A national postal operator is equipping its regional sorting centres to stack and unstack letter totes, which staff now lift by hand. It needs a floor-mounted six-axis palletizing robot arm with a tote gripper. It will buy by open tender, 400 arms a year.

The totes are open polypropylene boxes, 500 × 335 × 240 mm, with 3 mm walls and a rim 15 mm deep that projects 12 mm. They travel level. A tote must not fall if electricity or air fails.

The arms stand on upper floors that take M20 anchors but limit the mass. The halls are dry and full of paper dust. Drives sit in a cabinet bought under another contract, with 200 V motor supplies; air is at 6 bar. The centres' own fitters must be able to change the arm's cables without unbolting it from the floor. Later grippers will be tendered separately, so the tool face must be standard.

The maker is a machine builder with its own foundry. It can't generate or lap bevel gears, and can't fund tooling above €20,000 for any one piece.

| Target | Value |
|---|---|
| Payload at tool face, gripper included | 50 kg |
| Loaded tote | 30 kg |
| Reach, first axis to wrist centre | 2,046 mm |
| Travel, axes 1 to 6 (axis 3 against the lower arm) | ±180°, −90/+135°, −70/+190°, ±360°, ±125°, ±360° |
| Speed, axes 1 to 6 | 170, 170, 170, 210, 210, 300 °/s |
| Tote placing | ±3 mm |
| Position kept without mains | 30 days |
| Tool face | ISO 9409-1-80-6-M8 |
| Mass with stand and gripper | 800 kg at most |
| Floor area of stand | 600 × 1,700 mm at most |
| Price without cabinet | below €40,000 |

## Design

## What 50 kg at 2,046 mm asks

The shoulder stands 145 mm off the swivel axis. The lower arm is 870 mm long, and the wrist centre lies 1,025 mm along and 110 mm above the elbow: 145 + 870 + √(1,025² + 110²) = 2,046 mm.

Stretched out level with the hand hanging down, the payload alone puts 50 × 9.81 × 1.90 = 932 N m on the shoulder. With the arm's own weight I estimate 2,629 N m there and 1,009 N m at the elbow. The shoulder governs, so every kilogram beyond it has to earn its place.

## Where the weight goes

| Question | Chosen | Alternative, and why it loses |
|---|---|---|
| Elbow drive | Motor and reducer on the elbow | At the shoulder with a parallel rod. This takes 28 × 9.81 × 0.87 = 239 N m off the shoulder, but the rod reaches dead centre within 180° and the brief wants 260° |
| Bend and twist motors | Behind the elbow | On the wrist: 8.6 × 9.81 × 1.23 = 104 N m more on the shoulder, less about 60 for the shafts saved, and two motors 160 mm long in the way of the stacks |
| Lower arm | Cast aluminium, about 35 kg | Ductile iron of the same section: about 57 kg more, or 57 × 9.81 × 0.435 = 243 N m |
| Stand | Bed anchored to the floor | Free-standing, 600 mm wide: 7,300 / (9.81 × 0.3) = 2.5 t to resist the shoulder's peak torque, against 800 kg allowed |

The lower arm lies beside the forearm's plane, so the elbow can fold past it. The price is some twist in the beam.

## Six drives from three motor sizes

Gear efficiency is taken as 0.8, with roughly another 3% lost at each wrist mesh.

| Axis | Load | Motor and ratio | Rated / peak | Reducer rating |
|---|---|---|---|---|
| Swivel | about 410 kg m² at full reach | 25.5 N m × 124 | 1,960 / 4,900 N m | 1,960 N m |
| Shoulder | 2,629 N m (estimate) | 25.5 × 129 | 2,630 / 7,300 | 3,100 |
| Elbow | 1,009 N m (estimate) | 11.5 × 129 | 1,180 / 2,990 | 1,200 |
| Roll | 173 N m, hand held level | 3.18 × 80 | 203 / 600 | 420 |
| Bend | 173 N m, hand held level | 3.18 × 80 | 197 / 590 | 245 |
| Twist | 15 N m, tote 50 mm off centre | 3.18 × 82 | 182 / 540 | 245 |

The 173 N m is a 30 kg tote at 447 mm plus about 15 kg of gripper at 280 mm. Totes travel level, so it is a limit case. The wrist's own weight comes on top, 3.4 × 9.81 × 0.14 = 5 N m for the twist reducer alone, so the weighing must confirm bend's 197 N m too.

The price aim decides the sharing. The swivel could use a smaller motor, since its reducer sets the limit, but it takes the shoulder's. The three wrist axes use one size of motor, and bend and twist one size of reducer. There is no balancer to buy or service.

Each motor has a brake. At the shoulder it holds 43 × 129 = 5,547 N m, twice the load.

## A full turn each way, with cables inside

The swivel motor stands 150 mm off the axis and drives a 117-tooth gear with 33 teeth, leaving the 35:1 reducer hollow. A fixed sleeve of 52.3 mm bore carries the harness through it.

A fixed stop would cost the swivel part of its turn. Here the turret's dog pushes a pin along a slot, 54 mm either way at 205 mm radius, so the axis stops about 3° past 180° on both sides. Shoulder and elbow stop on urethane pads. The shoulder's peak torque puts 7,300 / 0.198 = 37 kN on its pad, so the turret that carries the anvil is ductile iron.

## Driving the wrist from behind the elbow

Roll drives a hollow reducer whose main bearings carry the forearm. They are rated for 2,000 N m of tilt; the payload, with the hand hanging, gives 50 × 9.81 × 0.763 = 374 N m. But the elbow's peak, pressed against an obstacle at the wrist, gives 2,990 × 0.763 / 1.025 = 2,226 N m: the reducer's maker must allow that for a moment, or the drive must limit the peak. Bend and twist run through the forearm in two coaxial tubes, 35 and 20 mm across, then through mitre gears. The shop can't generate or lap those, so their flanks are milled, and the wrist will have more backlash than lapped gears give.

Just past its root the forearm narrows to about 120 mm outside and 100 mm inside. Even the elbow's full 2,990 N m peak would stress it to only about 35 MPa, against some 60 MPa of fatigue strength if the casting is hardened to T6, which its drawing must ask for.

Nine M6 screws join the bend reducer to the wrist base. At 16 kN preload and 0.12 friction they hold 9 × 16,000 × 0.12 × 0.04 = 690 N m, against a 590 N m peak. A torque wrench's scatter can use up that margin, so the joint still needs pins or a proven way of tightening.

## Holding an open tote

A claw at each end reaches 10 mm under the 12 mm rim. Eight pins stand 1 mm inside the walls and take side loads, so a swinging tote can't push a jaw open. A bistable valve keeps the jaws shut without electricity, and a sprung lock in each cylinder keeps them shut without air.

## Pieces and processes

At 400 a year, with €20,000 of tooling per piece, the large links are sand castings.

| Pieces | Material | Process and what it asks |
|---|---|---|
| Bed rails, cross members | S235 | Sawn box tube, welded; square ends |
| Bed plate, anchor lugs | S235 | Plasma cut; plate faced after welding |
| Base; turret | Cast iron; ductile iron | Sand cast on cores, milled; 1.2° draft, 3 mm stock |
| Lower arm, elbow housing, forearm, wrist castings, elbow and motor covers | A356 | The same |
| Spur gears | 16MnCr5 | Turned, hobbed, case hardened |
| Mitre gears | 16MnCr5 | Turned, teeth milled, hardened |
| Bend and twist tubes | 42CrMo4 | Drawn tube, broached, hardened, ground |
| Roll shaft, sleeves, idler pin, tool flange, adapter, stop pin | C45 | Drawn tube or turned bar |
| Gear case, motor plate, jaw brackets | 6061-T6 | Milled from plate |
| Bend cover | 6061-T6 | Turned, then milled |
| Hub caps, gripper plate | 6061-T6 | Laser cut |
| Connector plate, brackets, gear cover, battery lid | DC01 | Laser cut; brackets bent |
| Valve tray and lid | Stainless 304 | Laser cut, bent |
| Claws; stop plate | S235 | Sawn angle; laser cut |
| Tote guides | Acetal | Turned |
| Battery board | FR4 | Etched |

Motors, reducers, bearings, seals, connectors, cylinders, valve and sensors are bought.

## Cables and hoses

Power, signals and user lines have separate connectors on the base. The harness has 750 mm of loose cores between its clamps to absorb the swivel's turn. It loops outside the shoulder, climbs inside the lower arm and loops again at the elbow. Clamps, split caps and glands open from outside, and the base end draws through the sleeve as loose contacts.

The gripper's hoses and sensor cable run along the forearm in clips.

## Order of building

Turret, swivel reducer and base form a column that goes onto the bed's dowels. Shoulder drive and lower arm follow. The elbow, forearm and wrist are built on benches and bolted on in turn; shims set the mitre gears. Harness, elbow covers and gripper come last. Grease rooms have inlets and outlets for refilling.

## Check against the brief

Two targets in this table are still missed and open, and the model has neither change: it keeps the 25.5 N m shoulder motor and the present stand and gripper.

| Target | Verdict |
|---|---|
| 50 kg payload | To be tested with the hand hanging, where the shoulder estimate leaves no reserve. Missed with the hand held level at full reach: that adds at least 50 × 9.81 × 0.175 = 86 N m, which is beyond the rated torque. Before release the shoulder needs a motor rated above (2,629 + 86) / (129 × 0.8) = 26.3 N m that can also reach 3,655 rpm, with a reserve to be set once the arm is weighed; it will cost more and may need a larger drive. The weighing must also confirm the elbow, which then carries 1,009 + 86 = 1,095 of its 1,180 N m |
| 30 kg tote | To be tested with the payload: 50 less about 15 kg of gripper leaves 35 kg |
| Reach | Met: 2,046 mm |
| Travel | Met by the bare joints. Missed in place near axis 2's +135°, where the arm meets the floor about 3° early, or the bed's ends sooner. Missed with the gripper near full bend, where its plate meets the forearm at some twist angles. The maker delivers limits for the controller that stop the arm short of all these contacts, and they are set before an arm first runs. Before release the buyer must say whether the bare joints' travel is enough; if not, stand and gripper must change. Cables at the ends of travel: to be tested |
| Speeds | Met by gearing; shoulder and elbow motors turn at 3,655 of 3,700 rpm. Not shown under load: 4 kW at 25.5 N m is only 1,500 rpm, so the load must be checked against the motors' torque curves |
| Placing ±3 mm | To be tested: guide pins use 1 mm, wrist backlash adds |
| 30 days' position | To be tested: six encoders need 6 × 0.035 × 720 = 151 mAh from the board's cell |
| Tool face | Met: six M8 on 80 mm, 50 mm pilot, 8 mm pin hole. A pin left standing 8 mm proud would ask every later gripper for a hole or slot, so the one that clocks the flange on its reducer ends inside the flange. It takes 4 mm of the hole, and the outer 12 − 4 = 8 mm are free for a pin that comes with each gripper, as one does with this adapter |
| Mass | Met: 707 kg, estimated |
| Stand area | Met: 530 × 1,500 mm |
| M20 anchors | Four 22 mm holes take them. Their hold isn't shown: the shoulder's peak pulls two with about 7,300 / (2 × 0.423) = 8.6 kN each, which the buyer must confirm for its floors |
| Tote held on failure | Met by valve, end locks and brakes; the tightest, at roll and bend, hold 3.2 × 80 = 256 N m against 178 |
| Cable change on the floor | To be tried: the 27 mm bundle has 45 mm grommets to pass, but the plugs' way through the 40 mm elbow entry isn't shown |
| Paper dust | To be tested: lip seals at the joints, covers over the elbow's motors |
| Tooling limit | Not costed; sand patterns serve it |
| Price | Not costed; shared drive sizes, sand castings and no balancer serve it |

Three points of use stay open. The opening jaws need 57 mm free at each end of a tote. The hanging sensor bracket needs 132 mm free on one long side, so rows must be filled toward that side. The buyer has yet to say whether its stacks leave this room; if not, jaws and bracket must change. The tool line has no clip on the wrist and bends tightly at the ends of roll, bend and twist; its radius there must be worked out, and a guide added if hoses or cable can't take it.

design.py (build123d, millimetres) builds the pieces and their assembly, and ends with product, the parts list, where each made piece names the folder of its shop programs. Its other words: bodies: what moves as one, the first standing still; joins: how the copies of a body hold; joints: a tree, each at 0 in the pose drawn; after: joints that move first; loose: taken away before the rest moves; couples: gears, screws, belts and cables; followers: pushed along until they touch; order: each copy with the way it comes from, and how far; show: about six seconds of the product at work; stands: false if it is held, hung or bolted down; mounted: what a wall, door or bench holds; pushed: stays until it is moved on; yearly: how many are made in a year; spec: the ratings, loads, sizes and flows of such a product; drives: what moves each axis; tools: tool points with their payload; harnesses: wires and cables with their ends, holds and runs, cut to length. Part 1 of 5:

FILE: design.py
"""Six-axis handling robot, 50 kg at 2046 mm, on a welded bed, with a tote gripper."""

import contextlib
import functools
import math
from types import SimpleNamespace as Sizes

from build123d import *


X, Y, Z = Vector(1, 0, 0), Vector(0, 1, 0), Vector(0, 0, 1)
ORIGIN = Vector(0, 0, 0)

# ---------------------------------------------------------------- axes and pose
SHOULDER_OUT, SHOULDER_UP = 145, 540
ARM_LENGTH = 870
FOREARM_UP, FOREARM_LENGTH = 110, 1025
FLANGE_OUT = 175
POSE = Sizes(swivel=85, shoulder=-11, elbow=-21, roll=0, bend=-80, twist=-5)
# The elbow's limits count from the lower arm; with that arm level, backward or forward, they are +280 and -160 degrees from the level.
LIMITS = Sizes(swivel=(-180, 180), shoulder=(-90, 135), elbow=(-70, 190), roll=(-360, 360), bend=(-125, 125), twist=(-360, 360))

# ---------------------------------------------------------------- shop practice
DRAFT = 1.2  # degrees, on sand castings
STOCK = 3  # on their machined faces
LEAD = 0.5  # lead-in chamfer of seats and spigots
EDGE_BREAK, SHEET_BREAK = 0.3, 0.2  # of cut edges that a hand meets, and of those of thin sheet
SEAL_LEAD = (2, 5.5)  # depth and length of the 20 degree cone over which a lip seal goes on, DIN 3760
SLIP = 0.04  # comes off a spigot or shaft that is pushed into its seat; twice that off a reducer's case
TIGHT = 0.01  # interference of a bearing ring that is pressed, k5
LIP = 0.5  # by which a seal's lip is spread
PRESS = 0.08  # interference of the cable sleeve in its flange
PITCH = {3: 0.5, 4: 0.7, 5: 0.8, 6: 1, 8: 1.25, 10: 1.5, 12: 1.75, 16: 2, 20: 2.5}
CLEAR = {3: 3.4, 4: 4.5, 5: 5.5, 6: 6.6, 8: 9, 10: 11, 12: 13.5, 16: 17.5, 20: 22}
HEAD = {3: 5.5, 4: 7, 5: 8.5, 6: 10, 8: 13, 10: 16, 12: 18, 16: 24, 20: 30}  # ISO 4762
HEX_KEY = {3: 2.5, 4: 3, 5: 4, 6: 5, 8: 6, 10: 8, 12: 10, 16: 14, 20: 17}
COUNTERBORE = {4: 8, 5: 10, 6: 11, 8: 15, 10: 18, 12: 20, 16: 26, 20: 40}
KEYS = {  # DIN 6885, by shaft diameter: width, height, depth in the shaft, depth in the hub, length
    16: Sizes(w=5, h=5, shaft=3, hub=2.3, length=20),
    24: Sizes(w=8, h=7, shaft=4, hub=3.3, length=32),
    35: Sizes(w=10, h=8, shaft=5, hub=3.3, length=40),
}
CIRCLIPS = {  # DIN 471, by shaft diameter
    12: Sizes(t=1, groove=11.5, slot=1.1, lug=3.3, back=1.8, gap=3.3),
    17: Sizes(t=1, groove=16.2, slot=1.1, lug=3.8, back=2.3, gap=3.3),
    30: Sizes(t=1.5, groove=28.6, slot=1.6, lug=5, back=3.5, gap=4.2),
}
PLUGS = {  # DIN 908, each on a copper ring DIN 7603 A: bore, outside, thickness
    10: Sizes(pitch=1, length=8, collar=14, t=3, key=5, socket=5, ring=(10.2, 13.9, 1)),
    20: Sizes(pitch=1.5, length=14, collar=25, t=4, key=10, socket=7.5, ring=(20.2, 23.9, 1.5)),
}
TAPER_PLUG = Sizes(m=10, pitch=1, length=8, key=5, socket=4)  # DIN 906, flush with the skin
WASHERS = {12: (13, 24, 2.5), 16: (17, 30, 3), 20: (21, 37, 3)}  # ISO 7089, 300 HV: bore, outside, thickness
SMALL_WASHER = (8.4, 15, 1.6)  # ISO 7092, 300 HV
LARGE_WASHERS = {5: (5.3, 15, 1), 6: (6.6, 22, 2)}  # ISO 7093 and ISO 7094
LOCK_WASHERS = {6: (6.4, 11, 0.7)}  # DIN 6798 A, without their teeth
SHIM = 1  # picked in steps of 0.05; one behind each mitre gear sets its cone distance
SHIMS = {12: (12.1, 15.7, SHIM), 30: (30.1, 35, SHIM)}
ZERO_HOLE = Sizes(d=5, deep=8)  # one on each side of a joint; a two-pin gauge enters both when the axis stands at zero
BEARING_FLOAT = 0.5  # behind an outer ring that does not locate its shaft
BEARINGS = {  # sealed; bore, outside, width, outside of the inner ring. Seats of k5 and H7 are drawn at nominal size
    "6801": Sizes(d=12, od=21, w=5, ring=14.9),
    "6901": Sizes(d=12, od=24, w=6, ring=15.8),
    "6001": Sizes(d=12, od=28, w=8, ring=17.1),
    "6203": Sizes(d=17, od=40, w=12, ring=24.4),
    "6806": Sizes(d=30, od=42, w=7, ring=34.2),
    "6907": Sizes(d=35, od=55, w=10, ring=41.2),
    "6810": Sizes(d=50, od=65, w=7, ring=55.4),
}
PILOT_BEARING, CROSS_BEARING, MITRE_BEARING, PINION_BEARING, SLEEVE_BEARING, TUBE_BEARING, CHEEK_BEARING = BEARINGS.values()

# ---------------------------------------------------------------- bought drives
# Two-stage cycloidal reducers. The case flange stands on z = 0, the carrier's face is at z = out, the spur gears lie below
SWIVEL_RV = Sizes(od=300, flange=35, pcd=276, bolts=12, m=12, body=252, spigot=20, gears=16, out=85, carrier=215, pilot=100,
                  out_pcd=180, out_m=16, out_angles=[g + a for g in (30, 150, 270) for a in (-22, 0, 22)], through=(),
                  crank=76, shaft=84, bore=64, hub=110, reach=58, hub_pcd=92, hub_m=8, hub_pilot=74)
SHOULDER_RV = Sizes(od=325, flange=35, pcd=302, bolts=16, m=12, body=278, spigot=20, gears=18, out=80, carrier=240, pilot=100,
                    out_pcd=196, out_m=16, out_angles=[g + a for g in (30, 150, 270) for a in (-30, -10, 10, 30)], through=(), crank=68, shaft=36, hub=54)
ELBOW_RV = Sizes(od=244, flange=25, pcd=222, bolts=12, m=10, body=196, spigot=15, gears=14, out=60, carrier=165, pilot=80,
                 out_pcd=132, out_m=12, out_angles=[g + a for g in (30, 150, 270) for a in (-24, 0, 24)], through=(), crank=47, shaft=26, hub=40)
ROLL_RV = Sizes(od=180, flange=22, pcd=167, bolts=12, m=6, body=152, spigot=12, gears=10, out=50, carrier=132, pilot=80,
                out_pcd=110, out_m=8, out_angles=(), through=[g + a for g in (30, 150, 270) for a in (-20, 0, 20)],
                crank=44, shaft=50, bore=38, hub=64, reach=38, hub_pcd=54, hub_m=4, hub_pilot=44)
WRIST_RV = Sizes(od=136, flange=14, pcd=124, bolts=8, m=5, body=108, spigot=6, gears=8, out=28, carrier=94, pilot=66,
                 out_pcd=80, out_m=6, out_angles=[60, 120, 180, 240, 300], through=[g + a for g in (30, 150, 270) for a in (-16, 0, 16)], crank=24, shaft=16)
PILOT_HIGH = 4  # of each carrier's pilot
GREASE_WAY = 6  # grease crosses each reducer along its crankshafts, whose bearings are drawn as holes
# AC servo motors: flange on z = 0, shaft down; the stator, the brake and the encoder end at these heights
LARGE_MOTOR = Sizes(square=180, flange=18, pcd=200, m=12, pilot=114.3, shaft=35, collar=12, reach=68, end_m=10, rotor=96, stator=140, brake=193, encoder=250,
                    cap=84, barrel=0, power=46, signal=21)
ELBOW_MOTOR = Sizes(square=130, flange=12, pcd=145, m=8, pilot=110, shaft=24, collar=12, reach=55, end_m=8, rotor=66, stator=105, brake=148, encoder=185,
                    cap=84, barrel=0, power=21, signal=15)
WRIST_MOTOR = Sizes(square=80, flange=8, pcd=90, m=6, pilot=70, shaft=16, collar=15, reach=44.5, end_m=6, rotor=40, stator=95, brake=130, encoder=160,
                    cap=62, barrel=64, power=16, signal=12)

# ---------------------------------------------------------------- gears
BACKLASH = Sizes(swivel=0.06, wrist=0.02, mitre=0.01)  # of a module, off each wheel's teeth
SWIVEL_MODULE, SWIVEL_PINION_TEETH, CENTRE_GEAR_TEETH = 2, 33, 117
WRIST_MODULE, WRIST_PINION_TEETH, WRIST_GEAR_TEETH, TRANSFER_TEETH = 1.5, 24, 48, 31
WRIST_FACE = 12
BEND_MITRE = Sizes(module=2.5, teeth=24, toe=0.78)  # the flanks are finish-milled and tumbled, not generated and lapped
TWIST_MITRE = Sizes(module=2.5, teeth=16, toe=0.77)
SWIVEL_CENTRES = SWIVEL_MODULE * (SWIVEL_PINION_TEETH + CENTRE_GEAR_TEETH) / 2
WRIST_CENTRES = WRIST_MODULE * (WRIST_PINION_TEETH + WRIST_GEAR_TEETH) / 2
TRANSFER_CENTRES = WRIST_MODULE * TRANSFER_TEETH
# Involute splines, hobbed and broached. A neck lets the hob run out; hubs sit without play, and the drive tubes slide
FINE_SPLINE = Sizes(module=0.5, teeth=22, d=12, bore=10, length=13, neck=9.6, run_out=8)
WIDE_SPLINE = Sizes(module=1, teeth=28, d=30, bore=27, length=14, neck=25.3, run_out=13)
SPLINE_PLAY, NECK_RADIUS = 0.02, 1.5

# ---------------------------------------------------------------- bed and base
RAIL = Sizes(w=75, h=150, wall=6, length=1500, apart=380)
CROSS_MEMBER = Sizes(w=200, h=100, wall=6, at=630)
BED_PLATE = Sizes(w=500, length=600, t=25, rolled=25.4)
ANCHOR = Sizes(at=485, w=80, length=64, hole=22)  # lugs inside the rails, for M20 floor anchors
FOOT = Sizes(square=460, corner=30, t=30, m=20, near=155, far=197)
FOOT_DOWEL = Sizes(d=12, length=28, at=[(-205, 0), (205, 0)])
DRUM = Sizes(d=350, high=205, bore=314, floor=122, ceiling=100, deck=127)
DUCT = Sizes(neck=120, half=150, flare=(-235, -300), face=-437, high=167, wall=12, window=(250, 120), middle=88)
GUARD = Sizes(w=248, t=14, at=-255, top=207)
# The turret's dog pushes a pin to one end of a slot or the other, so that the swivel stops just past 180 degrees each way
SWIVEL_STOP = Sizes(at=-205, travel=54, pin=28, ring=44, high=23, foot=42, deep=10, play=0.4, seat=165, top=202, roof=130, plate=(220, 68, 0, -212), t=12.7, m=10,
                    screws=[(s * x, y) for s in (-1, 1) for x, y in ((98, -208), (98, -236), (33, -236))])
TOOLING_HOLE = 8
EARTH = Sizes(foot=(-60, 208), bed=(60, 270), lug=1)  # earth screws, and the ring terminal under each head
EARTH_BAR = Sizes(at=(30, 51), length=78, w=9, t=8, screws=68, ways=7, pitch=7.5)  # behind the connector plate
PANEL = Sizes(w=296, h=156, t=4.76, screws=[(x, z) for x in (-136, 0, 136) for z in (-69, 69)])
HOODS = {"Power": (107, 4), "Signal": (57, 4), "User": (-30, 10)}  # places on the connector plate
HOOD = Sizes(w=43, h=73, housing=29, deep=80, flange=4, cut=(35, 65), screws=(32, 83), insert=20, play=0.3)  # heavy-duty connectors of size 10B; play: round the plug's insert
AIR_INLET = (16, -8)
HATCH = Sizes(at=(-88, 0), window=(40, 64), w=50, h=92, t=1.52, screws=78)
BOARD = Sizes(w=60, h=112, t=1.6, holes=(48, 102), pegs=[(0, 8.575), (0, -8.375)], stand=25, stud=4.5)
SLEEVE = Sizes(d=60, bore=52.3, flange=132, t=5, hub=24, pcd=118, length=236)  # ground from tube 60.3 x 4
GROMMET = Sizes(bore=45, d=56, t=3, deep=8)  # lines each mouth of the sleeve
CLAMP = Sizes(length=66, w=24, half=24, screws=52)
CLAMP_BRACKET = Sizes(at=(4, -52), length=200, foot=28, t=4.76, screws=18, screws_up=20)

# ---------------------------------------------------------------- turret
TURRET_SEAT = 212
TURRET_PROFILE = [(195, 200, 0), (195, 258, 10), (174, 264, 8), (166, 304, 25), (128, 330, 40), (0, 340, 0)]  # radius, height, corner
GEAR_ROOM = Sizes(d=246, wide=310, top=314, seal=80, seal_deep=9, way=66, way_top=380)
CHIMNEY = Sizes(foot=335, d=60, length=200, lean=11.5)  # the harness rises through it to its clamp
COLUMN_CLAMP, LOOP_CLAMP = Vector(28, 0, 590), Vector(86, 136, 380)
BRACKET = [(-166, 270, 0), (-176, 344, 60), (-313, 472, 150), (-313, 708, 166), (23, 708, 166), (23, 270, 0)]  # x, z, corner
SHROUD = [(-162, 252, 0), (-172, 346, 60), (-309, 474, 146), (-309, 576, 20), (-299, 600, 11), (-249, 600, 11), (-249, 554, 11), (-285, 554, 6),
          (-285, 477, 122), (-149, 350, 84), (-138, 252, 0)]
BRACKET_NEAR, SHROUD_NEAR, SHOULDER_MOTOR_FACE, SHOULDER_SEAT = -42, -105, -70, 60
PEDESTAL = [(8, 252, 0), (8, 398, 8), (-32, 402, 8), (-32, 444, 7), (166, 444, 12), (208, 384, 20), (208, 252, 14)]
PEDESTAL_NEAR, PEDESTAL_FAR, SWIVEL_MOTOR_FACE, SWIVEL_MOTOR_ANGLE = -232, 24, 437, -65
TURRET_PAD = Sizes(at=(139, 330), outline=[(72, 270, 10), (199, 274, 10), (199, 380, 15), (173, 418, 10), (72, 418, 10)], face=-244, holes=(76, 44), m=12)
LIFTING_EYE = Sizes(at=(-291, 656), d=60, hole=30, t=24)
DOG = [(-214, 182, 5), (-180, 182, 5), (-180, 242, 0), (-214, 242, 8)]
# A lug on the lower arm meets a urethane pad on a cast anvil, this far past each limit of shoulder and elbow
STOP = Sizes(overrun=3, length=45, w=52, t=30, top=150, lug=96, m=6, screws=28, seat=6)
SHOULDER_HEELS = [[(-160, 236, 6), (-60, 236, 6), (-60, 300, 20)], [(12, 430, 6), (12, 280, 6), (LOOP_CLAMP.X + STOCK + 2, 280, 6), (LOOP_CLAMP.X + STOCK + 2, 420, 10)]]
ANVIL_ROOM = ((32, 64), (46, 122), (280, 404))  # x, y, z: the rear anvil is cored out from the gear room

# ---------------------------------------------------------------- lower arm
ARM_FACE, ARM_PARTING, ARM_BACK, ARM_SIDE, ARM_WALL, ARM_CORNER = 140, 205, 272, 155, 15, 26
ARM_ROWS = [(40, -138, 104, 264), (172, -134, 69, 261), (303, -132, 63, 258), (435, -131, 63, 256),
            (567, -131, 63, 256), (698, -130, 76, 258), (830, -112, 100, 262)]  # z, front, back, far side
SHOULDER_HUB = Sizes(z=0, d=300, cup=262, floor=166, pcd=280, rv=SHOULDER_RV, lug=(-126, 60), lug_at=198)
ELBOW_HUB = Sizes(z=ARM_LENGTH, d=250, cup=212, floor=162, pcd=230, rv=ELBOW_RV, lug=(-50, 70), lug_at=-153)
ARM_LUG = [(50, 655, 0), (102, 692, 12), (120, 790, 40), (120, 860, 0), (50, 860, 0)]
NAME_PAD = Sizes(at=(-34, 435), w=100, h=150, high=4)
CAP_T, CAP_GAP, CABLE_WAY = 6.35, 0.3, 40

# ---------------------------------------------------------------- elbow
ELBOW_DRUM, ELBOW_SEAT, ELBOW_FAR, ELBOW_RIM, ELBOW_REAR, ELBOW_WALL = 266, 80, 74, -105, 128, 10
ELBOW_FRONT = [(-76, 231, 14), (-76, 40, 8), (-160, 40, 14), (-160, -84, 14), (-97, -90, 10), (-52, -133, 125), (ELBOW_DRUM / 2, -133, 130)]  # housing and cover share this edge
ELBOW_TAIL = [(298, 12, 15), (314, 32, 15), (314, 185, 30), (285, 222, 30)]
GEAR_BOX = Sizes(front=-225, low=8, high=208, near=-100, edge=14)
NOSE = [(-270, 92), (-228, 98), (-196, 88), (-186, 70)]  # x, radius
ROLL_SEAT, BULKHEAD, REAR_WALL, SHANK_BEARING, GEAR_FLOOR, ELBOW_MOTOR_FACE = -262, (-198, -180), 28, 34, 84, -35
TUNNEL = Sizes(bore=46, wall=8, end=70, hub=58, way=22)  # it runs on beside the rear bearings' hub, and the roll shaft's way is cored through the rear wall
MOTOR_ANGLES = Sizes(roll=180, bend=60, twist=-60)  # about the forearm's axis
ELBOW_ENTRY, ELBOW_ANVIL = (-155, 177), Sizes(at=(-161, 88), size=(76, 144), heel=(-192, 112, 30))
COVER = Sizes(face=-236, wall=6, facet=((215, -236), (314, -112)), edge=8,
              posts=[(-40, 212), (112, 195), (112, 80), (112, 18), (24, -113), (-98, -74), (-98, 22), (-58, 95)],
              pad=(-133, -24, 40, 108), ports=[(-150, -56), (-190, -56)], port_face=-161, holes=[(x, 131) for x in (50, 69, 88)])
TAIL_SCREWS = [(111, 122), (111, 196)]
MOTOR_PLATE = Sizes(t=12, y=(-103, 72), z=(19, 214), screws=[(-88, 44), (-28, 29), (-60, 200), (55, 205), (61, 110)])
BOX = Sizes(x=(-157, 146), y=(-121, 61), floor=250, post=100, t=1.52, rails=(-45, 95), posts=(-90, 42), vents=(-99, -45, 9, 63))
VALVE = Sizes(x=(-150, -60), y=(-108, 4), high=58, face=-170, screws=(-135, -75),
              ports={"air": (-68, 20, 14), "signal": (-93, 30, 15), "close": (-23, 18, 11), "open": (-7, 18, 11), "sense": (-15, 33, 11)})  # y, height, d
ROLL_SHAFT = Sizes(d=24, bore=14, socket=28, x=(-181.5, 124.5))
# The splines that a drive tube joins end at x = rear and at front from the wrist's centre; lead is the cone of its mouths
BEND_TUBE = Sizes(d=35, spline=WIDE_SPLINE, socket=15, lead=1, rear=6, front=126)
TWIST_TUBE = Sizes(d=20, spline=FINE_SPLINE, socket=16, lead=2.5, rear=-18, front=150)
TUBE_SEAL = Sizes(w=8, deep=48)  # keeps the elbow's grease out of the forearm; the bend tube's bearing lies behind it
WRIST_SEAL = Sizes(od=47, w=7, end=125, nose=53, way=44)  # in the bearing sleeve's nose; it holds back the grease that passes along the bend tube's splines
END_PLAY = 0.3

# ---------------------------------------------------------------- forearm and wrist
FOREARM_ROOT, WRIST_SEAM, WRIST_SPIGOT, WRIST_SPIGOT_END = ROLL_SEAT - ROLL_RV.out, 55, 82, 90
WRIST_FLANGE = Sizes(square=95, corner=8, t=14, neck=94, front=24, pcd=110, m=8, dowel=6, dowel_length=16, dowel_at=(40, 26))
TUBE_LENGTH = FOREARM_LENGTH + FOREARM_ROOT - WRIST_SEAM
FOREARM_SKIN = [(8, 77, 0), (-14, 77, 100), (-70, 70, 30), (-92, 60, 40), (-290, 54, 2000), (-440, 53, 2000), (-620, 46.5, 300), (-666, 46.5, 0)]  # x, radius, blend
FOREARM_ROOM = [(8, 37, 0), (-45, 37, 3), (-45, 24.5, 3), (-72, 24.5, 3), (-76, 50, 8), (-290, 44, 0), (-560, 40, 0), (-605, 38, 0), (-666, 38, 0)]
FOREARM_CLIPS = [(-202, 62), (-397, 61), (-518, 61)]  # x, height of the boss
KNUCKLE = Sizes(d=96, far=48, near=-44, floor=-35, room=68, sleeve=65, shoulder=-70, end=-82)
CROSS_DROP = 2 * TRANSFER_CENTRES
CHEEK = Sizes(inner=50.5, face=KNUCKLE.far + WRIST_RV.out - WRIST_RV.flange, web=104)
TOOL_FLANGE = Sizes(d=100, t=12, pcd=80, m=8, pilot=50, dowel=8)  # ISO 9409-1-80-6-M8
# The pilots centre carrier, flange and adapter, so their pins only clock them: one stands in the carrier and one in the adapter, each with its diamond head in the flange's hole
FLANGE_PIN = Sizes(head=4, shank=8, land=1.6, play=0.02)
TWIST_SEAT = -(FLANGE_OUT - TOOL_FLANGE.t - WRIST_RV.out)
ROOF, CROSS_SLEEVE = 53, Sizes(d=45, collar=52, t=3, start=36)
SLEEVE_WINDOW = 24  # cored between the cross sleeve's bore and the twist reducer's room
CASE = Sizes(w=92, top=40, low=-152, t=35, seat=21, room=54, cover=3.04, screws=[(x, z) for x in (-35, 35) for z in (-66, -112)],
             cover_screws=[(s * x, z) for s in (-1, 1) for x, z in ((37, 28), (38, -40), (24, -138))])
CROSS_GEAR_AT, TRANSFER_HUB = -KNUCKLE.end + SHIM, 17  # from the apex

# ---------------------------------------------------------------- gripper, from the flange's face
ADAPTER = Sizes(d=110, t=12, neck=64, length=85, pcd=46, bore=20, pilot=30)
GRIP_PLATE = Sizes(t=12.7, outline=[(165, -245, 20), (165, 245, 20), (-235, 245, 20), (-235, 130, 15), (-372, 130, 20), (-372, -20, 20), (-235, -20, 15), (-235, -245, 20)],
                   windows=[(-55, -165, 140, 56), (100, 0, 80, 140)])
TOTE = Sizes(w=335, length=500, high=240, top=-152, rim=15, lip=12, wall=3)
CYLINDER = Sizes(at=(90, -249), w=112, length=85, high=48, plate=(4, 16), stroke=25, rods=78, screws=(84, 44), jaw_screws=(60, 24), ports=(-9, 9), window=(64, 44))
JAW_SWITCH = Sizes(at=-24, w=8, length=30, high=6)  # on the cylinder; it reports shut and open
JAW = Sizes(w=86, t=11, top=-102, low=-180, claw_z=-153)
CLAW = Sizes(leg=25, t=5, length=100)  # centred on its cylinder; it moves only while the tote stands on something
# Pins inside all four walls take the tote's side loads. Lift: the claws pass this far under the rim of a tote that lies against the shoulders
GUIDE = Sizes(sides=(-110, 110), ends=(-70, 5), gap=1, d=40, pin=20, tip=10, pin_length=36, lift=3)
JUNCTION = Sizes(at=(-262, 30), w=56, length=76, high=22, screws=62)
PROBE = Sizes(at=(-345, 50), d=18)
SENSOR_BRACKET = Sizes(at=(-255, 122), w=88, foot=36, drop=140, t=3.04, screws=56, sensor=92)
BUNDLE = Sizes(base=27, arm=20, tool=14)  # harness diameters at their clamps
CLIP_POST = Sizes(length=40, stud=8, elbow=Vector(-245, 0, FOREARM_UP + 94), plate=(-167, 36))  # under the clips at the tool line's ends


# ================================================================ features
FEATURES = []  # the machined features of the pieces built so far, for their programs


def seat(at, way, turn=0):
    """A frame at a point, with its z along way."""
    return Plane(at, x_dir=Y if abs(way.X) > 0.99 else X, z_dir=way).location * Rot(0, 0, turn)


def spot(frame, *point):
    return (frame * Pos(*point)).position


def aim(frame, way):
    return spot(frame, way) - frame.position


def ring(at, way, pcd, angles, start=0):
    """Points on a bolt circle: a number of them, or those at the listed angles."""
    angles = [start + 360 * k / angles for k in range(angles)] if isinstance(angles, int) else angles
    return [spot(seat(at, way, a), pcd / 2, 0, 0) for a in angles]


def across(y, points):
    return [Vector(x, y, z) for x, z in points]


def corners(w, h, x=0, y=0):
    return [(x + a * w / 2, y + b * h / 2) for a, b in ((-1, -1), (1, -1), (1, 1), (-1, 1))]


def rounded(points, radius):
    return [(u, v, radius) for u, v in points]


def outline(points):
    """A sketch through points (u, v) or (u, v, corner radius)."""
    with BuildSketch(mode=Mode.PRIVATE) as sketch:
        with BuildLine():
            Polyline(*[p[:2] for p in points], close=True)
        make_face()
        for u, v, *radius in points:
            if any(radius):
                fillet(sketch.vertices().sort_by_distance((u, v, 0))[0], *radius)
    return sketch.sketch


def spun(points):
    """A solid of revolution about z through points (radius, z) or (radius, z, corner radius)."""
    section = Plane.XZ * outline(points)
    with BuildPart(mode=Mode.PRIVATE) as solid:
        revolve(section.face(), Axis.Z)
    return solid.part


def inset(points, by):
    """The outline (u, v, corner radius) moved inward."""
    flat = [Vector(p[0], p[1]) for p in points]
    sense = math.copysign(1, sum(a.cross(b).Z for a, b in zip(flat, flat[1:] + flat[:1])))
    moved = []
    for before, here, after, (_, _, r) in zip(flat[-1:] + flat, flat, flat[1:] + flat[:1], points):
        a, b = [Z.cross(edge).normalized() * sense for edge in (here - before, after - here)]
        at = here + (a + b) * (by / (1 + a.dot(b)))
        moved.append((at.X, at.Y, r and max(r - by * math.copysign(1, a.cross(b).Z * sense), 1)))
    return moved


def drafted(points, plane, depth, edge=0):
    """The outline drawn from the plane with a casting's draft, its far edges rounded."""
    ends = [outline(points), Pos(0, 0, depth) * outline(inset(points, abs(depth) * math.tan(math.radians(DRAFT))))]
    with BuildPart(mode=Mode.PRIVATE) as solid:
        loft([end.face() for end in ends], ruled=True)
        if edge:
            fillet(solid.faces().sort_by(Axis.Z)[-1 if depth > 0 else 0].edges(), edge)
    return plane.location * solid.part


def side(y):
    """The upright plane at y, with x and z as its coordinates; depths count toward the near side."""
    return Plane.XZ.offset(-y)


def rod(at, way, d, length, d2=None, mode=Mode.ADD):
    with Locations(seat(at, way)):
        if d2:
            Cone(d / 2, d2 / 2, length, align=(Align.CENTER, Align.CENTER, Align.MIN), mode=mode)
        else:
            Cylinder(d / 2, length, align=(Align.CENTER, Align.CENTER, Align.MIN), mode=mode)


def boss(at, way, d, length, mode=Mode.ADD):
    rod(at, way, d, length, d - 2 * length * math.tan(math.radians(DRAFT)), mode)


def block(x, y, z, edge=0, mode=Mode.ADD):
    box = Solid.make_box(*(abs(b - a) for a, b in (x, y, z)), Plane((min(x), min(y), min(z))))
    add(box.fillet(edge, box.edges()) if edge else box, mode=mode)


def drafted_end(at, way, pull, size, beyond=20):
    """What is taken off an end that crosses the parting: it leaves a ridge at the point, which falls away along the pull."""
    fall = size / 2 * math.tan(math.radians(DRAFT))
    section = Plane(at, x_dir=pull, z_dir=pull.cross(way)) * outline([(0, 0), (size / 2, -fall), (size / 2, beyond), (-size / 2, beyond), (-size / 2, -fall)])
    with BuildPart(mode=Mode.PRIVATE) as wedge:
        extrude(section.face(), size / 2, both=True)
    return wedge.part


def blend(body, radius, *points):
    """Rounds the inside corner next to each point over its whole length."""
    for point in points:
        faces = [(face, face.edges()) for face in body.faces()]

        def hollow(edge):
            first, *others = [face for face, edges in faces if edge in edges]
            return any(other.distance_to(edge @ 0.5 + first.normal_at(edge @ 0.5) / 10) < 0.097 for other in others)

        chain = [body.edges().sort_by(lambda e: (e @ 0.5 - Vector(point)).length)[0]]
        for edge in chain:
            chain += [e for e in topo_explore_connected_edges(edge, body.part) if e not in chain and hollow(e)]
        fillet(chain, radius)


def machined(kind, points, way, cutter, **sizes):
    points = [Vector(p) for p in (points if isinstance(points, list) else [points])]
    with Locations(*[seat(p, way) for p in points]):
        add(cutter, mode=Mode.SUBTRACT)
    FEATURES.append(Sizes(kind=kind, points=points, way=way, **sizes))


def faced(at, way, size, inner=0, corner=0, stock=9):
    """A flat seat, round or (width, height); way points out of the face."""
    with BuildPart(mode=Mode.PRIVATE) as cutter:
        with BuildSketch():
            Circle(size / 2) if not isinstance(size, tuple) else RectangleRounded(*size, corner) if corner else Rectangle(*size)
        extrude(amount=stock)
    machined("face", at, way, cutter.part, size=size, inner=inner, corner=corner, stock=stock)


def drilled(points, way, d, depth, sink=0):
    """Through holes, countersunk to sink if it is given."""
    mouth = [(d / 2, (d - sink) / 2), (sink / 2 + 1, 1)] if sink else [(d / 2, 1)]
    machined("drill", points, way, spun([(0, -depth - 1), (d / 2, -depth - 1), *mouth, (0, 1)]), d=d, depth=depth, sink=sink)


def tapped(points, way, m, depth, through=False, pitch=None, drill=0):
    pitch = pitch or PITCH[m]
    core, drill = round(m - pitch + 0.01, 1), drill or depth + 3 * pitch
    tip = [(0, -depth - 1), (m / 2, -depth - 1)] if through else [(0, -drill - 0.3 * core), (core / 2, -drill), (core / 2, -depth), (m / 2, -depth)]
    machined("tap", points, way, spun([*tip, (m / 2, 1), (0, 1)]), m=m, depth=depth, through=through, pitch=pitch, core=core, drill=drill)


def reamed(points, way, d, depth):
    core, floor = d - 0.5, -depth - 1
    machined("ream", points, way, spun([(0, floor - 0.3 * core), (core / 2, floor), (d / 2, floor), (d / 2, 1), (0, 1)]), d=d, depth=depth, core=core)


def sunk(points, way, d, depth, above=1):
    """Flat-bottomed counterbores and spot faces."""
    machined("sink", points, way, spun([(0, -depth), (d / 2, -depth), (d / 2, above), (0, above)]), d=d, depth=depth, above=above)


def counterbored(points, way, m, depth, head):
    sunk(points, way, COUNTERBORE[m], head)
    drilled(points, way, CLEAR[m], depth)


def bored(points, way, d, depth, cored=0, fit=True, lead=True):
    """H7 seats with a lead-in, or plain round pockets; cored is the hole that is there before."""
    mouth = [(d / 2, -LEAD), (d / 2 + LEAD + 0.2, 0.2), (0, 0.2)] if fit and lead else [(d / 2, 1), (0, 1)]
    machined("bore", points, way, spun([(0, -depth), (d / 2, -depth), *mouth]), d=d, depth=depth, cored=cored, fit=fit, lead=fit and lead)


def spigot(at, way, d, depth, outer, lead=LEAD):
    """A round spigot with a lead-in, and the shoulder behind it."""
    mouth = [(d / 2 - lead - 1, 1), (d / 2, -lead)] if lead else [(d / 2, 1)]
    machined("spigot", at, way, spun([(d / 2, -depth), (outer / 2, -depth), (outer / 2, 1), *mouth]), d=d, depth=depth, outer=outer, lead=lead)


def slotted(at, way, length, w, depth, turn=0, fit=False):
    with BuildPart(mode=Mode.PRIVATE) as cutter:
        with BuildSketch(Plane.XY.offset(1)):
            SlotOverall(length, w, rotation=turn)
        extrude(amount=-depth - 1)
    machined("slot", at, way, cutter.part, length=length, w=w, depth=depth, turn=turn, fit=fit)


def side_milled(frame, way, length, depth):
    """A flat seat that is cut with the side of a mill. The frame lies at the middle of its upper edge, with z out of the seat."""
    out, w = aim(frame, Z), 20
    along = Plane(seat(ORIGIN, way)).to_local_coords(way.cross(out))
    slotted(frame.position + out * (w / 2), way, length + w, w, depth, math.degrees(math.atan2(along.Y, along.X)))


def back_faced(at, way, inner, outer, w=8):
    """The back of a flange, cut with a disc from the flange's front."""
    machined("back", at, way, spun([(inner / 2, 0), (outer / 2, 0), (outer / 2, -w), (inner / 2, -w)]), inner=inner, outer=outer, w=w)


def grease_port(frame, depth):
    """The hole for a taper plug, drilled on to this depth."""
    p = TAPER_PLUG
    tapped(frame.position, aim(frame, Z), p.m, p.length + 2, pitch=p.pitch, drill=depth)


def zero_hole(at, way):
    reamed(at, way, ZERO_HOLE.d, ZERO_HOLE.deep)


def keyseat(d, z):
    """The DIN 6885 pocket in a shaft along z, on its +x side."""
    slotted((d / 2, 0, z), X, KEYS[d].length, KEYS[d].w, KEYS[d].shaft, turn=90)


def keyway(d, z0, z1):
    """The DIN 6885 groove in a hub along z, on its +x side."""
    key = KEYS[d]
    block((0, d / 2 + key.hub), (-key.w / 2, key.w / 2), (z0, z1), mode=Mode.SUBTRACT)
    FEATURES.append(Sizes(kind="broach", z=(z0, z1), section={"type": "keyway", "w": key.w, "to": d / 2 + key.hub}))


def circlip_groove(d, z):
    clip = CIRCLIPS[d]
    add(spun([(clip.groove / 2, z), (d, z), (d, z + clip.slot), (clip.groove / 2, z + clip.slot)]), mode=Mode.SUBTRACT)
    FEATURES.append(Sizes(kind="groove", d=d, floor=clip.groove, z=(z, z + clip.slot)))


def stepped(z, *steps, inside=False):
    """The profile of a shaft or bore from z through steps (diameter, end), with its outer corners chamfered."""
    sign, points = -1 if inside else 1, []
    for k, (d, end) in enumerate(steps):
        drops = [sign * (d - steps[n][0]) / 2 if 0 <= n < len(steps) else math.inf for n in (k - 1, k + 1)]
        first, last = [max(drop, 0) if drop < 0.6 else LEAD if drop > 2 and end - z > 2 else 0.3 for drop in drops]
        points += [(d / 2 - sign * first, z), (d / 2, z + first)] if first else [(d / 2, z)]
        points += [(d / 2, end - last), (d / 2 - sign * last, end)] if last else [(d / 2, end)]
        z = end
    return [p for p, after in zip(points, points[1:] + [(0, 0)]) if math.dist(p, after) > 0.001]


def coned(d, length, deep, long):
    """The profile of a tube's outside or bore, with a cone at each end."""
    return [(d / 2 - deep, 0), (d / 2, long), (d / 2, length - long), (d / 2 - deep, length)]


def turned(outside, inside=None, ground=()):
    """A turned blank along z; ground lists the diameters that are left to the wheel."""
    add(spun(outside + (inside or [(0, outside[0][1]), (0, outside[-1][1])])[::-1]))
    FEATURES.append(Sizes(kind="turn", outside=outside, inside=inside, ground=ground))


def flank(module, teeth, thinned):
    """One side of a tooth gap that is centred on +x: points (x, y) from the root to past the tip; 20 degree involute."""
    pitch, pressure = module * teeth / 2, math.radians(20)
    base, root, top = pitch * math.cos(pressure), pitch - 1.25 * module, pitch + 1.1 * module
    points = []
    for k in range(6):
        r = root + (top - root) * k / 5
        roll = math.acos(min(base / r, 1))
        half = (math.pi / 2 + thinned) / teeth + math.tan(roll) - roll - math.tan(pressure) + pressure
        points.append((r * math.cos(half), r * math.sin(half)))
    return points


def tooth_gap(module, teeth, thinned):
    points = flank(module, teeth, thinned)
    other = [(x, -y) for x, y in points]
    with BuildSketch(mode=Mode.PRIVATE) as gap:
        with BuildLine():
            Spline(*points)
            Polyline(points[-1], (points[-1][0] + module, 0), other[-1])
            Spline(*other)
            Line(other[0], points[0])
        make_face()
    return gap.sketch.face()


def spur_teeth(module, teeth, z0, z1, thinned=BACKLASH.wrist):
    """Hobbed teeth, one of them on +x."""
    gap = Solid.extrude(Pos(0, 0, z0 - 0.1) * tooth_gap(module, teeth, thinned), Z * (z1 - z0 + 0.2))
    with PolarLocations(0, teeth, start_angle=180 / teeth):
        add(gap, mode=Mode.SUBTRACT)
    FEATURES.append(Sizes(kind="hob", module=module, teeth=teeth, z=(z0, z1), thinned=thinned))


def tip(module, teeth):
    return module * (teeth + 2)


def splined(s, end, play=0):
    """A spline on the upper end of a shaft along z, and its neck."""
    low, high = end - s.length - s.run_out, end - s.length
    add(spun([(s.neck / 2, low, NECK_RADIUS), (s.d, low), (s.d, high), (s.neck / 2, high, NECK_RADIUS)]), mode=Mode.SUBTRACT)
    FEATURES.append(Sizes(kind="neck", d=s.d, floor=s.neck, z=(low, high)))
    spur_teeth(s.module, s.teeth, high - NECK_RADIUS, end, play / s.module)


def spline_socket(s, z0, z1):
    """The broached mate of a spline, in a bore along z."""
    with BuildSketch(mode=Mode.PRIVATE) as section:
        Circle(s.d / 2 + SLIP)
        with PolarLocations(0, s.teeth, start_angle=180 / s.teeth):
            add(tooth_gap(s.module, s.teeth, 0), mode=Mode.SUBTRACT)
    extrude(Pos(0, 0, z0) * section.face(), z1 - z0, dir=Z, mode=Mode.SUBTRACT)
    FEATURES.append(Sizes(kind="broach", z=(z0, z1), section=section.face()))


def on_cone(mitre, height, part=1):
    """Radius and distance from the apex of a point so many modules above a mitre gear's pitch cone, at a part of the way to its heel."""
    r, rise = mitre.module * mitre.teeth / 2, height * mitre.module * math.sqrt(0.5)
    return part * (r + rise), part * (r - rise)


def heel_plane(mitre):
    """The plane in which a mitre gear's tooth gap has the shape of a spur gear's."""
    return Plane((0, 0, mitre.module * mitre.teeth), x_dir=(1, 0, -1), z_dir=(1, 0, 1))


def mitre_teeth(mitre):
    """Straight teeth that run to an apex at the origin, one of them on +x."""
    heel = heel_plane(mitre) * tooth_gap(mitre.module, mitre.teeth * math.sqrt(2), BACKLASH.mitre)
    gap = Solid.make_loft([heel.outer_wire().scale(part, about=ORIGIN) for part in (0.55, 1.1)], ruled=True)
    with PolarLocations(0, mitre.teeth, start_angle=180 / mitre.teeth):
        add(gap, mode=Mode.SUBTRACT)
    FEATURES.append(Sizes(kind="mitre", points=[ORIGIN], way=-Z, mitre=mitre))


def case_bolts(rv, at, way):
    return ring(at, way, rv.pcd, rv.bolts, start=180 / rv.bolts)


def motor_bolts(motor, at, way):
    return ring(at, way, motor.pcd, 4, start=45)


SHOULDER_AT = Vector(-SHOULDER_OUT, 0, SHOULDER_UP)
SWIVEL_MOTOR_AT = ring(Z * SWIVEL_MOTOR_FACE, Z, 2 * SWIVEL_CENTRES, [SWIVEL_MOTOR_ANGLE])[0]
FOREARM_AXIS = Z * FOREARM_UP
ROLL_AXIS, BEND_AXIS, TWIST_AXIS = ring(FOREARM_AXIS, X, 2 * WRIST_CENTRES, list(vars(MOTOR_ANGLES).values()))
FOOT_BOLTS = corners(2 * FOOT.near, 2 * FOOT.far) + corners(2 * FOOT.far, 2 * FOOT.near)
GLAND_SCREWS = 60
TURRET_PLUGS = [Vector(36, PEDESTAL_NEAR + 1, 380), Vector(36, PEDESTAL_NEAR + 1, 294), *ring(SHOULDER_AT + Y * SHOULDER_MOTOR_FACE, -Y, 210, [90, 270])]
BASE_DRAINS = ring(Z * (DRUM.ceiling + 4), Z, 276, [0, 45, 90, 135, 180, 215, 325])  # they also hold the casting on the mill
TURRET_TOOLING = (ring(Z * 206, Z, 366, [25, 50, 72, 97, 115, 222, 245]),  # they hold the casting on the mill
                  across(SHOULDER_SEAT + STOCK, [(-80, 352)]) + ring(SHOULDER_AT + Y * (SHOULDER_SEAT + STOCK), Y, SHOULDER_RV.pcd, [225, 270, 315, 360]))
ELBOW_VENTS = across(ELBOW_FAR, [(-30, 175), (20, 190), (60, 175), (-136, -50), (-142, -20)])  # they also hold the casting on the mill
HUB_PORTS = [Vector(0, hub.floor - 2, hub.z) for hub in (SHOULDER_HUB, ELBOW_HUB)]  # grease outlets, through which a key frees each motor from its input gear
TWIST_PORT = Vector(0, CHEEK.face + 2, -CROSS_DROP)
ELBOW_PLUGS = across(GEAR_BOX.near + 2, [(-208, 96), (-208, 124)])
ROLL_OUTLET = seat(X * -42, -X, 170) * seat(X * 73.5, X)
# Each gear room has a port at either end, so that new grease drives the old through it
SWIVEL_DRAIN = Sizes(frame=Rot(0, 0, 30) * seat((172.5, 0, 113), X), deep=83)
ELBOW_PORTS = [(seat((0, 56, -131.8), -Z), 40), (seat((117, ELBOW_FAR, 75), Y), 34), (seat((117, ELBOW_SEAT, 157), Y), 34)]
BEND_OUTLET = seat(X * (-KNUCKLE.d / 2), -X)
CASE_PORTS = [seat((-CASE.w / 2, y, 23), -X) for y in (0, -CROSS_DROP)]
TURRET_CLIPS = [seat((140, -8, 443), Z, 90), seat((100, PEDESTAL_NEAR, 428), -Y, 180)]


def gland_bolts(at):
    return ring(at, Y, GLAND_SCREWS, 2)


def pair(frame, apart):
    return [spot(frame, s * apart / 2, 0, 0) for s in (-1, 1)]


def stop_seats(hub, at, limits):
    """The seats of a joint's two pads, on the link that holds its reducer's case; z looks at the lower arm's lug."""
    angles = [limits[0] - STOP.overrun, limits[1] + STOP.overrun][::-1 if hub.lug_at > 0 else 1]
    return [Pos(at) * Rot(0, -angle, 0) * seat((flank + s * STOP.t, STOP.top - STOP.w / 2, hub.lug_at), X * -s) for s, flank, angle in zip((-1, 1), hub.lug, angles)]


def anvil_face(frame):
    """The two corners of a pad's seat as cast."""
    return [(p.X, p.Z, 2) for p in (spot(frame, 0, s * (STOP.length / 2 + 1), STOCK + 2) for s in (-1, 1))]


def stop_seat(frame):
    side_milled(Pos(Y * (STOP.w / 2)) * frame, Y, STOP.length + 10, STOP.w + 1)
    tapped(pair(frame, STOP.screws), aim(frame, Z), STOP.m, 16)


SHOULDER_STOPS, ELBOW_STOPS = stop_seats(SHOULDER_HUB, SHOULDER_AT, LIMITS.shoulder), stop_seats(ELBOW_HUB, ORIGIN, LIMITS.elbow)
TURRET_CLAMPS = [seat(COLUMN_CLAMP, X), seat(LOOP_CLAMP, X, 90)]


# ================================================================ castings: each has a body as moulded, the rooms that cores leave, and its machining
def duct_plan():
    half = [(DUCT.neck, -90, 0), (DUCT.neck, DUCT.flare[0], 40), (DUCT.half, DUCT.flare[1], 40), (DUCT.half, DUCT.face - 2 * STOCK, 5)]
    return half + [(-x, y, r) for x, y, r in half[::-1]]


def base_body():
    parting = Plane.XY.offset(-STOCK)
    with BuildPart() as body:
        add(drafted(rounded(corners(FOOT.square, FOOT.square), FOOT.corner), parting, FOOT.t + 2 + STOCK, edge=4))
        boss(Z * -STOCK, Z, DRUM.d, DRUM.high + STOCK)
        fillet(body.edges().filter_by(GeomType.CIRCLE).filter_by(lambda e: e.radius > DRUM.bore / 2), 5)
        add(drafted(duct_plan(), parting, DUCT.high + STOCK))
        add(drafted(rounded(corners(GUARD.w, GUARD.t, 0, GUARD.at), 5), Plane.XY.offset(DUCT.high - 5), GUARD.top - DUCT.high + 5, edge=3))
        pad = SWIVEL_RV.carrier / 2 + 2
        add(spun([(0, DRUM.deck + STOCK), (pad, DRUM.deck + STOCK), (pad + 8, DRUM.floor, 4), (DRUM.bore / 2 - 3, DRUM.floor, 8), (DRUM.bore / 2, DRUM.high + 1), (0, DRUM.high + 1)]),
            mode=Mode.SUBTRACT)  # the well for the swivel reducer
        blend(body, 5, (0, -DRUM.d / 2, DUCT.high))
    return body.part


def base_rooms():
    w, h = DUCT.window
    with BuildPart() as room:
        hole, pad = SWIVEL_RV.pilot / 2 - STOCK, SLEEVE.flange / 2 + 2
        add(spun([(0, -STOCK - 1), (DRUM.bore / 2, -STOCK - 1), (DRUM.bore / 2 - 2, DRUM.ceiling + 4, 12), (pad + 7, DRUM.ceiling + 4, 4), (pad, DRUM.ceiling - STOCK),
                  (hole, DRUM.ceiling - STOCK), (hole, DRUM.deck + STOCK + 1), (0, DRUM.deck + STOCK + 1)]))
        block((-90, 90), (-290, -100), (FOOT.t, DRUM.ceiling), edge=10)
        block((-104, 104), (-320, -184), (FOOT.t + 2, SWIVEL_STOP.roof), edge=10)
        block((-102, 102), (-322, GUARD.at), (DRUM.ceiling, DUCT.high - DUCT.wall - 2), edge=10)
        block((-134, 134), (DUCT.face + 14, -300), (DUCT.wall, DUCT.high - DUCT.wall), edge=10)
        extrude((side(DUCT.face + 30) * outline(rounded(corners(w, h, 0, DUCT.middle), 8))).face(), 40, dir=-Y)
    return room.part


def make_base():
    with BuildPart() as base:
        add(base_body())
        add(base_rooms(), mode=Mode.SUBTRACT)
        drilled(BASE_DRAINS, -Z, TOOLING_HOLE, 19)
        faced((0, (FOOT.square / 2 + DUCT.face) / 2, 0), -Z, (FOOT.square + 20, FOOT.square / 2 - DUCT.face + 20), stock=2 * STOCK + 1)
        faced((0, (DUCT.face - FOOT.square / 2) / 2 - 10, 1), -Z, (2 * DUCT.half + 10, -DUCT.face - FOOT.square / 2 + 10), stock=2)  # the duct stands free of the bed
        faced(Z * DRUM.ceiling, -Z, SLEEVE.flange + 14, inner=90, stock=STOCK + 1)
        tapped(ring(Z * DRUM.ceiling, Z, SLEEVE.pcd, 4), -Z, 5, 12)
        reamed(FOOT_DOWEL.at, -Z, FOOT_DOWEL.d, FOOT_DOWEL.length / 2 + 1)
        faced(Z * DRUM.deck, Z, SWIVEL_RV.carrier + 14, inner=90, stock=STOCK + 1)
        bored(Z * DRUM.deck, Z, SWIVEL_RV.pilot, DRUM.deck - DRUM.ceiling + 1, cored=SWIVEL_RV.pilot - 2 * STOCK)
        counterbored(ring(Z * (DRUM.ceiling + 4), -Z, SWIVEL_RV.out_pcd, SWIVEL_RV.out_angles), -Z, SWIVEL_RV.out_m, DRUM.deck - DRUM.ceiling, 2)
        drilled(FOOT_BOLTS, -Z, CLEAR[FOOT.m], FOOT.t + 2)
        sunk([(x, y, FOOT.t + 2) for x, y in FOOT_BOLTS], Z, COUNTERBORE[FOOT.m], 2)
        tapped((*EARTH.foot, FOOT.t + 2), Z, 6, 14)
        stop, drain = SWIVEL_STOP, spot(SWIVEL_DRAIN.frame, 0, 0, -SWIVEL_DRAIN.deep)
        faced((*stop.plate[2:], stop.seat), Z, (2 * DUCT.neck + 10, stop.plate[1] + 2), stock=STOCK)
        slotted((0, stop.at, stop.seat), Z, 2 * stop.travel + stop.foot + stop.play, stop.foot + stop.play, stop.deep)
        tapped([(*p, stop.seat) for p in stop.screws], Z, stop.m, 20)
        grease_port(SWIVEL_DRAIN.frame, SWIVEL_DRAIN.deep + 2)
        drilled((drain.X, drain.Y, DRUM.deck), Z, GREASE_WAY, DRUM.deck - drain.Z - 1)
        zero_hole((171, 0, 185), X)
        for z, way in ((0, -Z), (DUCT.high, Z)):  # the connector face is side-milled, half from below and half from above
            slotted((0, DUCT.face - 10, z), way, 2 * DUCT.half + 30, 20, DUCT.high / 2 + 0.5)
        tapped([(x, DUCT.face, DUCT.middle + z) for x, z in PANEL.screws], -Y, 5, 9)
    return base.part


def turret_body():
    with BuildPart() as body:
        add(spun([(0, TURRET_PROFILE[0][1]), *TURRET_PROFILE]), rotation=(0, 0, 100))
        add(drafted_end(Z * (TURRET_SEAT - 6), -Z, Y, 420), mode=Mode.SUBTRACT)
        add(drafted(BRACKET, side(0), -BRACKET_NEAR, edge=3))
        add(drafted(BRACKET, side(0), -SHOULDER_SEAT - STOCK))
        add(drafted(SHROUD, side(0), -SHROUD_NEAR, edge=6))
        add(drafted(rounded(corners(184, 246, -SHOULDER_OUT, SHOULDER_UP), 80), side(0), STOCK - SHOULDER_MOTOR_FACE))
        add(drafted(PEDESTAL, side(0), -PEDESTAL_NEAR))
        add(drafted(PEDESTAL, side(0), -PEDESTAL_FAR, edge=3))
        add(drafted(TURRET_PAD.outline, side(PEDESTAL_NEAR + 2), PEDESTAL_NEAR + 2 - TURRET_PAD.face + STOCK))
        for way in (1, -1):
            boss(across(0, [LIFTING_EYE.at])[0], Y * way, LIFTING_EYE.d, LIFTING_EYE.t / 2)
            add(drafted(DOG, side(0), way * 22, edge=3))  # stop dog
            add(drafted(rounded(corners(26, CLAMP.w + 8, COLUMN_CLAMP.X + STOCK - 13, COLUMN_CLAMP.Z), 4), side(0), way * (CLAMP.length / 2 + 2)))
        for frame, heel in zip(SHOULDER_STOPS, SHOULDER_HEELS):
            add(drafted(anvil_face(frame) + heel, side(0), -STOP.top))
        blend(body, 8, (-77, BRACKET_NEAR, 441))  # motor pad
        blend(body, 5, (-277, -LIFTING_EYE.t / 2, 645))
        blend(body, 2.5, (72, PEDESTAL_NEAR, 344))  # side pad
    return body.part


def chimney():
    c = CHIMNEY
    return Pos(0, 0, c.foot) * Rot(0, c.lean, 0) * spun([(0, 0), (c.d / 2, 0), (c.d / 2, c.length, 24), (0, c.length)])


def turret_rooms():
    with BuildPart() as room:
        add(spun([(0, TURRET_SEAT - 8), (GEAR_ROOM.d / 2, TURRET_SEAT - 8), (GEAR_ROOM.d / 2, 246, 4), (GEAR_ROOM.wide / 2, 252, 8), (GEAR_ROOM.wide / 2 - 6, 296, 15),
                  (GEAR_ROOM.d / 2 - 4, GEAR_ROOM.top + 2, 20), (56, GEAR_ROOM.top + 2), (52, GEAR_ROOM.top - STOCK),
                  (GEAR_ROOM.way / 2, GEAR_ROOM.top - STOCK), (GEAR_ROOM.way / 2, GEAR_ROOM.way_top, 12), (0, GEAR_ROOM.way_top)]))
        block((22, 190), (PEDESTAL_NEAR + 14, -70), (277, 372), edge=12)  # round the swivel pinion
        block((24, 150), (PEDESTAL_NEAR + 15, -72), (340, 404), edge=12)
        block((70, 186), (-100, PEDESTAL_FAR - 14), (300, 376), edge=12)
        block((63, 160), (-98, PEDESTAL_FAR - 15), (342, 402), edge=12)
        block((-155, 0), (-26, 22), (330, 388), edge=12)  # under the shoulder
        block((-156, -20), (-10, 44), (331, 374), edge=12)
        block(*ANVIL_ROOM, edge=12)
        rod(SWIVEL_MOTOR_AT - Z * 40, Z, 100, 28)
        r, hole = SHOULDER_RV.body / 2 - STOCK, LARGE_MOTOR.pilot / 2 - STOCK
        recess = spun([(0, SHOULDER_MOTOR_FACE - STOCK - 1), (hole, SHOULDER_MOTOR_FACE - STOCK - 1), (hole, -44), (70, -40), (84, -30), (112, -30, 6), (r, -16, 12),
                       (r, SHOULDER_SEAT + STOCK + 1), (0, SHOULDER_SEAT + STOCK + 1)])
        add(seat(SHOULDER_AT, Y) * recess)
        add(chimney())
    return room.part

def make_turret():
    motor_face, reducer_face = SHOULDER_AT + Y * SHOULDER_MOTOR_FACE, SHOULDER_AT + Y * SHOULDER_SEAT
    with BuildPart() as turret:
        add(turret_body())
        add(turret_rooms(), mode=Mode.SUBTRACT)
        for points, way, depth in zip(TURRET_TOOLING, (-Z, Y), (57, 109)):
            drilled(points, way, 12, depth)
        # swivel reducer and sleeve seal
        faced(Z * TURRET_SEAT, -Z, DRUM.d - 2, inner=GEAR_ROOM.d - 6, stock=7)
        bored(Z * TURRET_SEAT, -Z, SWIVEL_RV.body, SWIVEL_RV.spigot + 2, cored=GEAR_ROOM.d)
        tapped(case_bolts(SWIVEL_RV, Z * TURRET_SEAT, -Z), -Z, SWIVEL_RV.m, 24)
        faced(Z * GEAR_ROOM.top, -Z, 112, inner=GEAR_ROOM.way - 4, stock=STOCK + 1)
        bored(Z * GEAR_ROOM.top, -Z, GEAR_ROOM.seal, GEAR_ROOM.seal_deep, cored=GEAR_ROOM.way)
        # swivel motor
        faced(SWIVEL_MOTOR_AT + Vector(20, -25, 0), Z, (268, 232), corner=40, stock=8)
        bored(SWIVEL_MOTOR_AT, Z, LARGE_MOTOR.pilot, 13)
        tapped(motor_bolts(LARGE_MOTOR, SWIVEL_MOTOR_AT, Z), Z, LARGE_MOTOR.m, 20)
        # shoulder reducer, stops and harness clamps
        faced(reducer_face, Y, SHOULDER_RV.od + 13, inner=SHOULDER_RV.body - 10, stock=STOCK + 1)
        bored(reducer_face, Y, SHOULDER_RV.body, SHOULDER_RV.spigot + 2, cored=SHOULDER_RV.body - 2 * STOCK)
        tapped(case_bolts(SHOULDER_RV, reducer_face, Y), Y, SHOULDER_RV.m, 24)
        for frame in SHOULDER_STOPS:
            stop_seat(frame)
        column, loop = TURRET_CLAMPS
        for way in (Y, -Y):
            side_milled(Pos(way * (CLAMP.length / 2 + 2)) * column, way, CLAMP.w + 10, CLAMP.length / 2 + 2.5)
        side_milled(Pos(Y * (STOP.top - LOOP_CLAMP.Y)) * loop, Y, CLAMP.length + 2, STOP.top - LOOP_CLAMP.Y + CLAMP.w / 2 + 1)
        tapped(pair(column, CLAMP.screws) + pair(loop, CLAMP.screws), X, 6, 14)
        sunk(TURRET_CLIPS[0].position, Z, 42, 0, above=2)
        for clip in TURRET_CLIPS:
            tapped(clip.position, aim(clip, Z), 5, 10)
        zero_hole((0, TURRET_PROFILE[0][0], 230), Y)
        zero_hole((BRACKET[2][0] + 1, 45, SHOULDER_UP), -X)
        # shoulder motor, side pad, grease ports
        faced(motor_face, -Y, (190, 252), corner=40, stock=STOCK + 1)
        bored(motor_face, -Y, LARGE_MOTOR.pilot, 6, cored=LARGE_MOTOR.pilot - 2 * STOCK)
        tapped(motor_bolts(LARGE_MOTOR, motor_face, -Y), -Y, LARGE_MOTOR.m, 20)
        faced(across(TURRET_PAD.face, [TURRET_PAD.at])[0] - X * 8, -Y, (146, 190), stock=STOCK + 1)
        tapped(across(TURRET_PAD.face, corners(*TURRET_PAD.holes, *TURRET_PAD.at)), -Y, TURRET_PAD.m, 14)
        sunk(TURRET_PLUGS[:2], -Y, 18, 0, above=2)
        tapped(TURRET_PLUGS[:2], -Y, 10, 16, through=True, pitch=1)
        tapped(TURRET_PLUGS[2:], -Y, 10, 12, pitch=1)
        drilled(TURRET_PLUGS[2:], -Y, GREASE_WAY, 42)
        sunk(across(LIFTING_EYE.t / 2, [LIFTING_EYE.at]), Y, LIFTING_EYE.hole, LIFTING_EYE.t + 1)
    return turret.part


def arm_beam(wall):
    """The lofted beam of the lower arm, or the room that leaves this wall."""
    lean, sections = math.tan(math.radians(2 * DRAFT)), []
    for z, front, back, far in ARM_ROWS:
        front, back, near, far = front + wall, back - wall, ARM_SIDE + wall, far - wall
        a, b, r = lean * (ARM_PARTING - near), lean * (far - ARM_PARTING), ARM_CORNER - wall
        sections.append(Pos(0, 0, z) * outline([(front, ARM_PARTING, 0), (front + a, near, r), (back - a, near, r), (back, ARM_PARTING, 0), (back - b, far, r), (front + b, far, r)]))
    with BuildPart() as beam:
        loft([s.face() for s in sections])
    return beam.part


def lower_arm_body():
    with BuildPart() as body:
        add(arm_beam(0))
        for hub in (SHOULDER_HUB, ELBOW_HUB):
            add(seat(Z * hub.z, Y, 90 if hub.z == 0 else -90) * spun([(0, ARM_FACE - STOCK), (hub.d / 2 - 2, ARM_FACE - STOCK, 8), (hub.d / 2, ARM_PARTING), (hub.d / 2 - 2, ARM_BACK + STOCK), (0, ARM_BACK + STOCK)]))
        for way in (1, -1):
            add(drafted(ARM_LUG, side(ARM_PARTING), way * 12))
        blend(body, 10, (-37, ARM_SIDE, 144), (-21, ARM_SIDE, 748))  # the beam into its hubs
        for hub in (SHOULDER_HUB, ELBOW_HUB):  # the stop lugs
            lug = corners(hub.lug[1] - hub.lug[0], STOP.length + 6, sum(hub.lug) / 2, hub.z + hub.lug_at)
            add(drafted(rounded(lug, 5), side(ARM_SIDE + ARM_CORNER), ARM_SIDE + ARM_CORNER - STOP.lug + STOCK))
        add(drafted(rounded(corners(NAME_PAD.w, NAME_PAD.h, *NAME_PAD.at), 6), side(ARM_SIDE + 2), NAME_PAD.high + 2, edge=2))
    return body.part
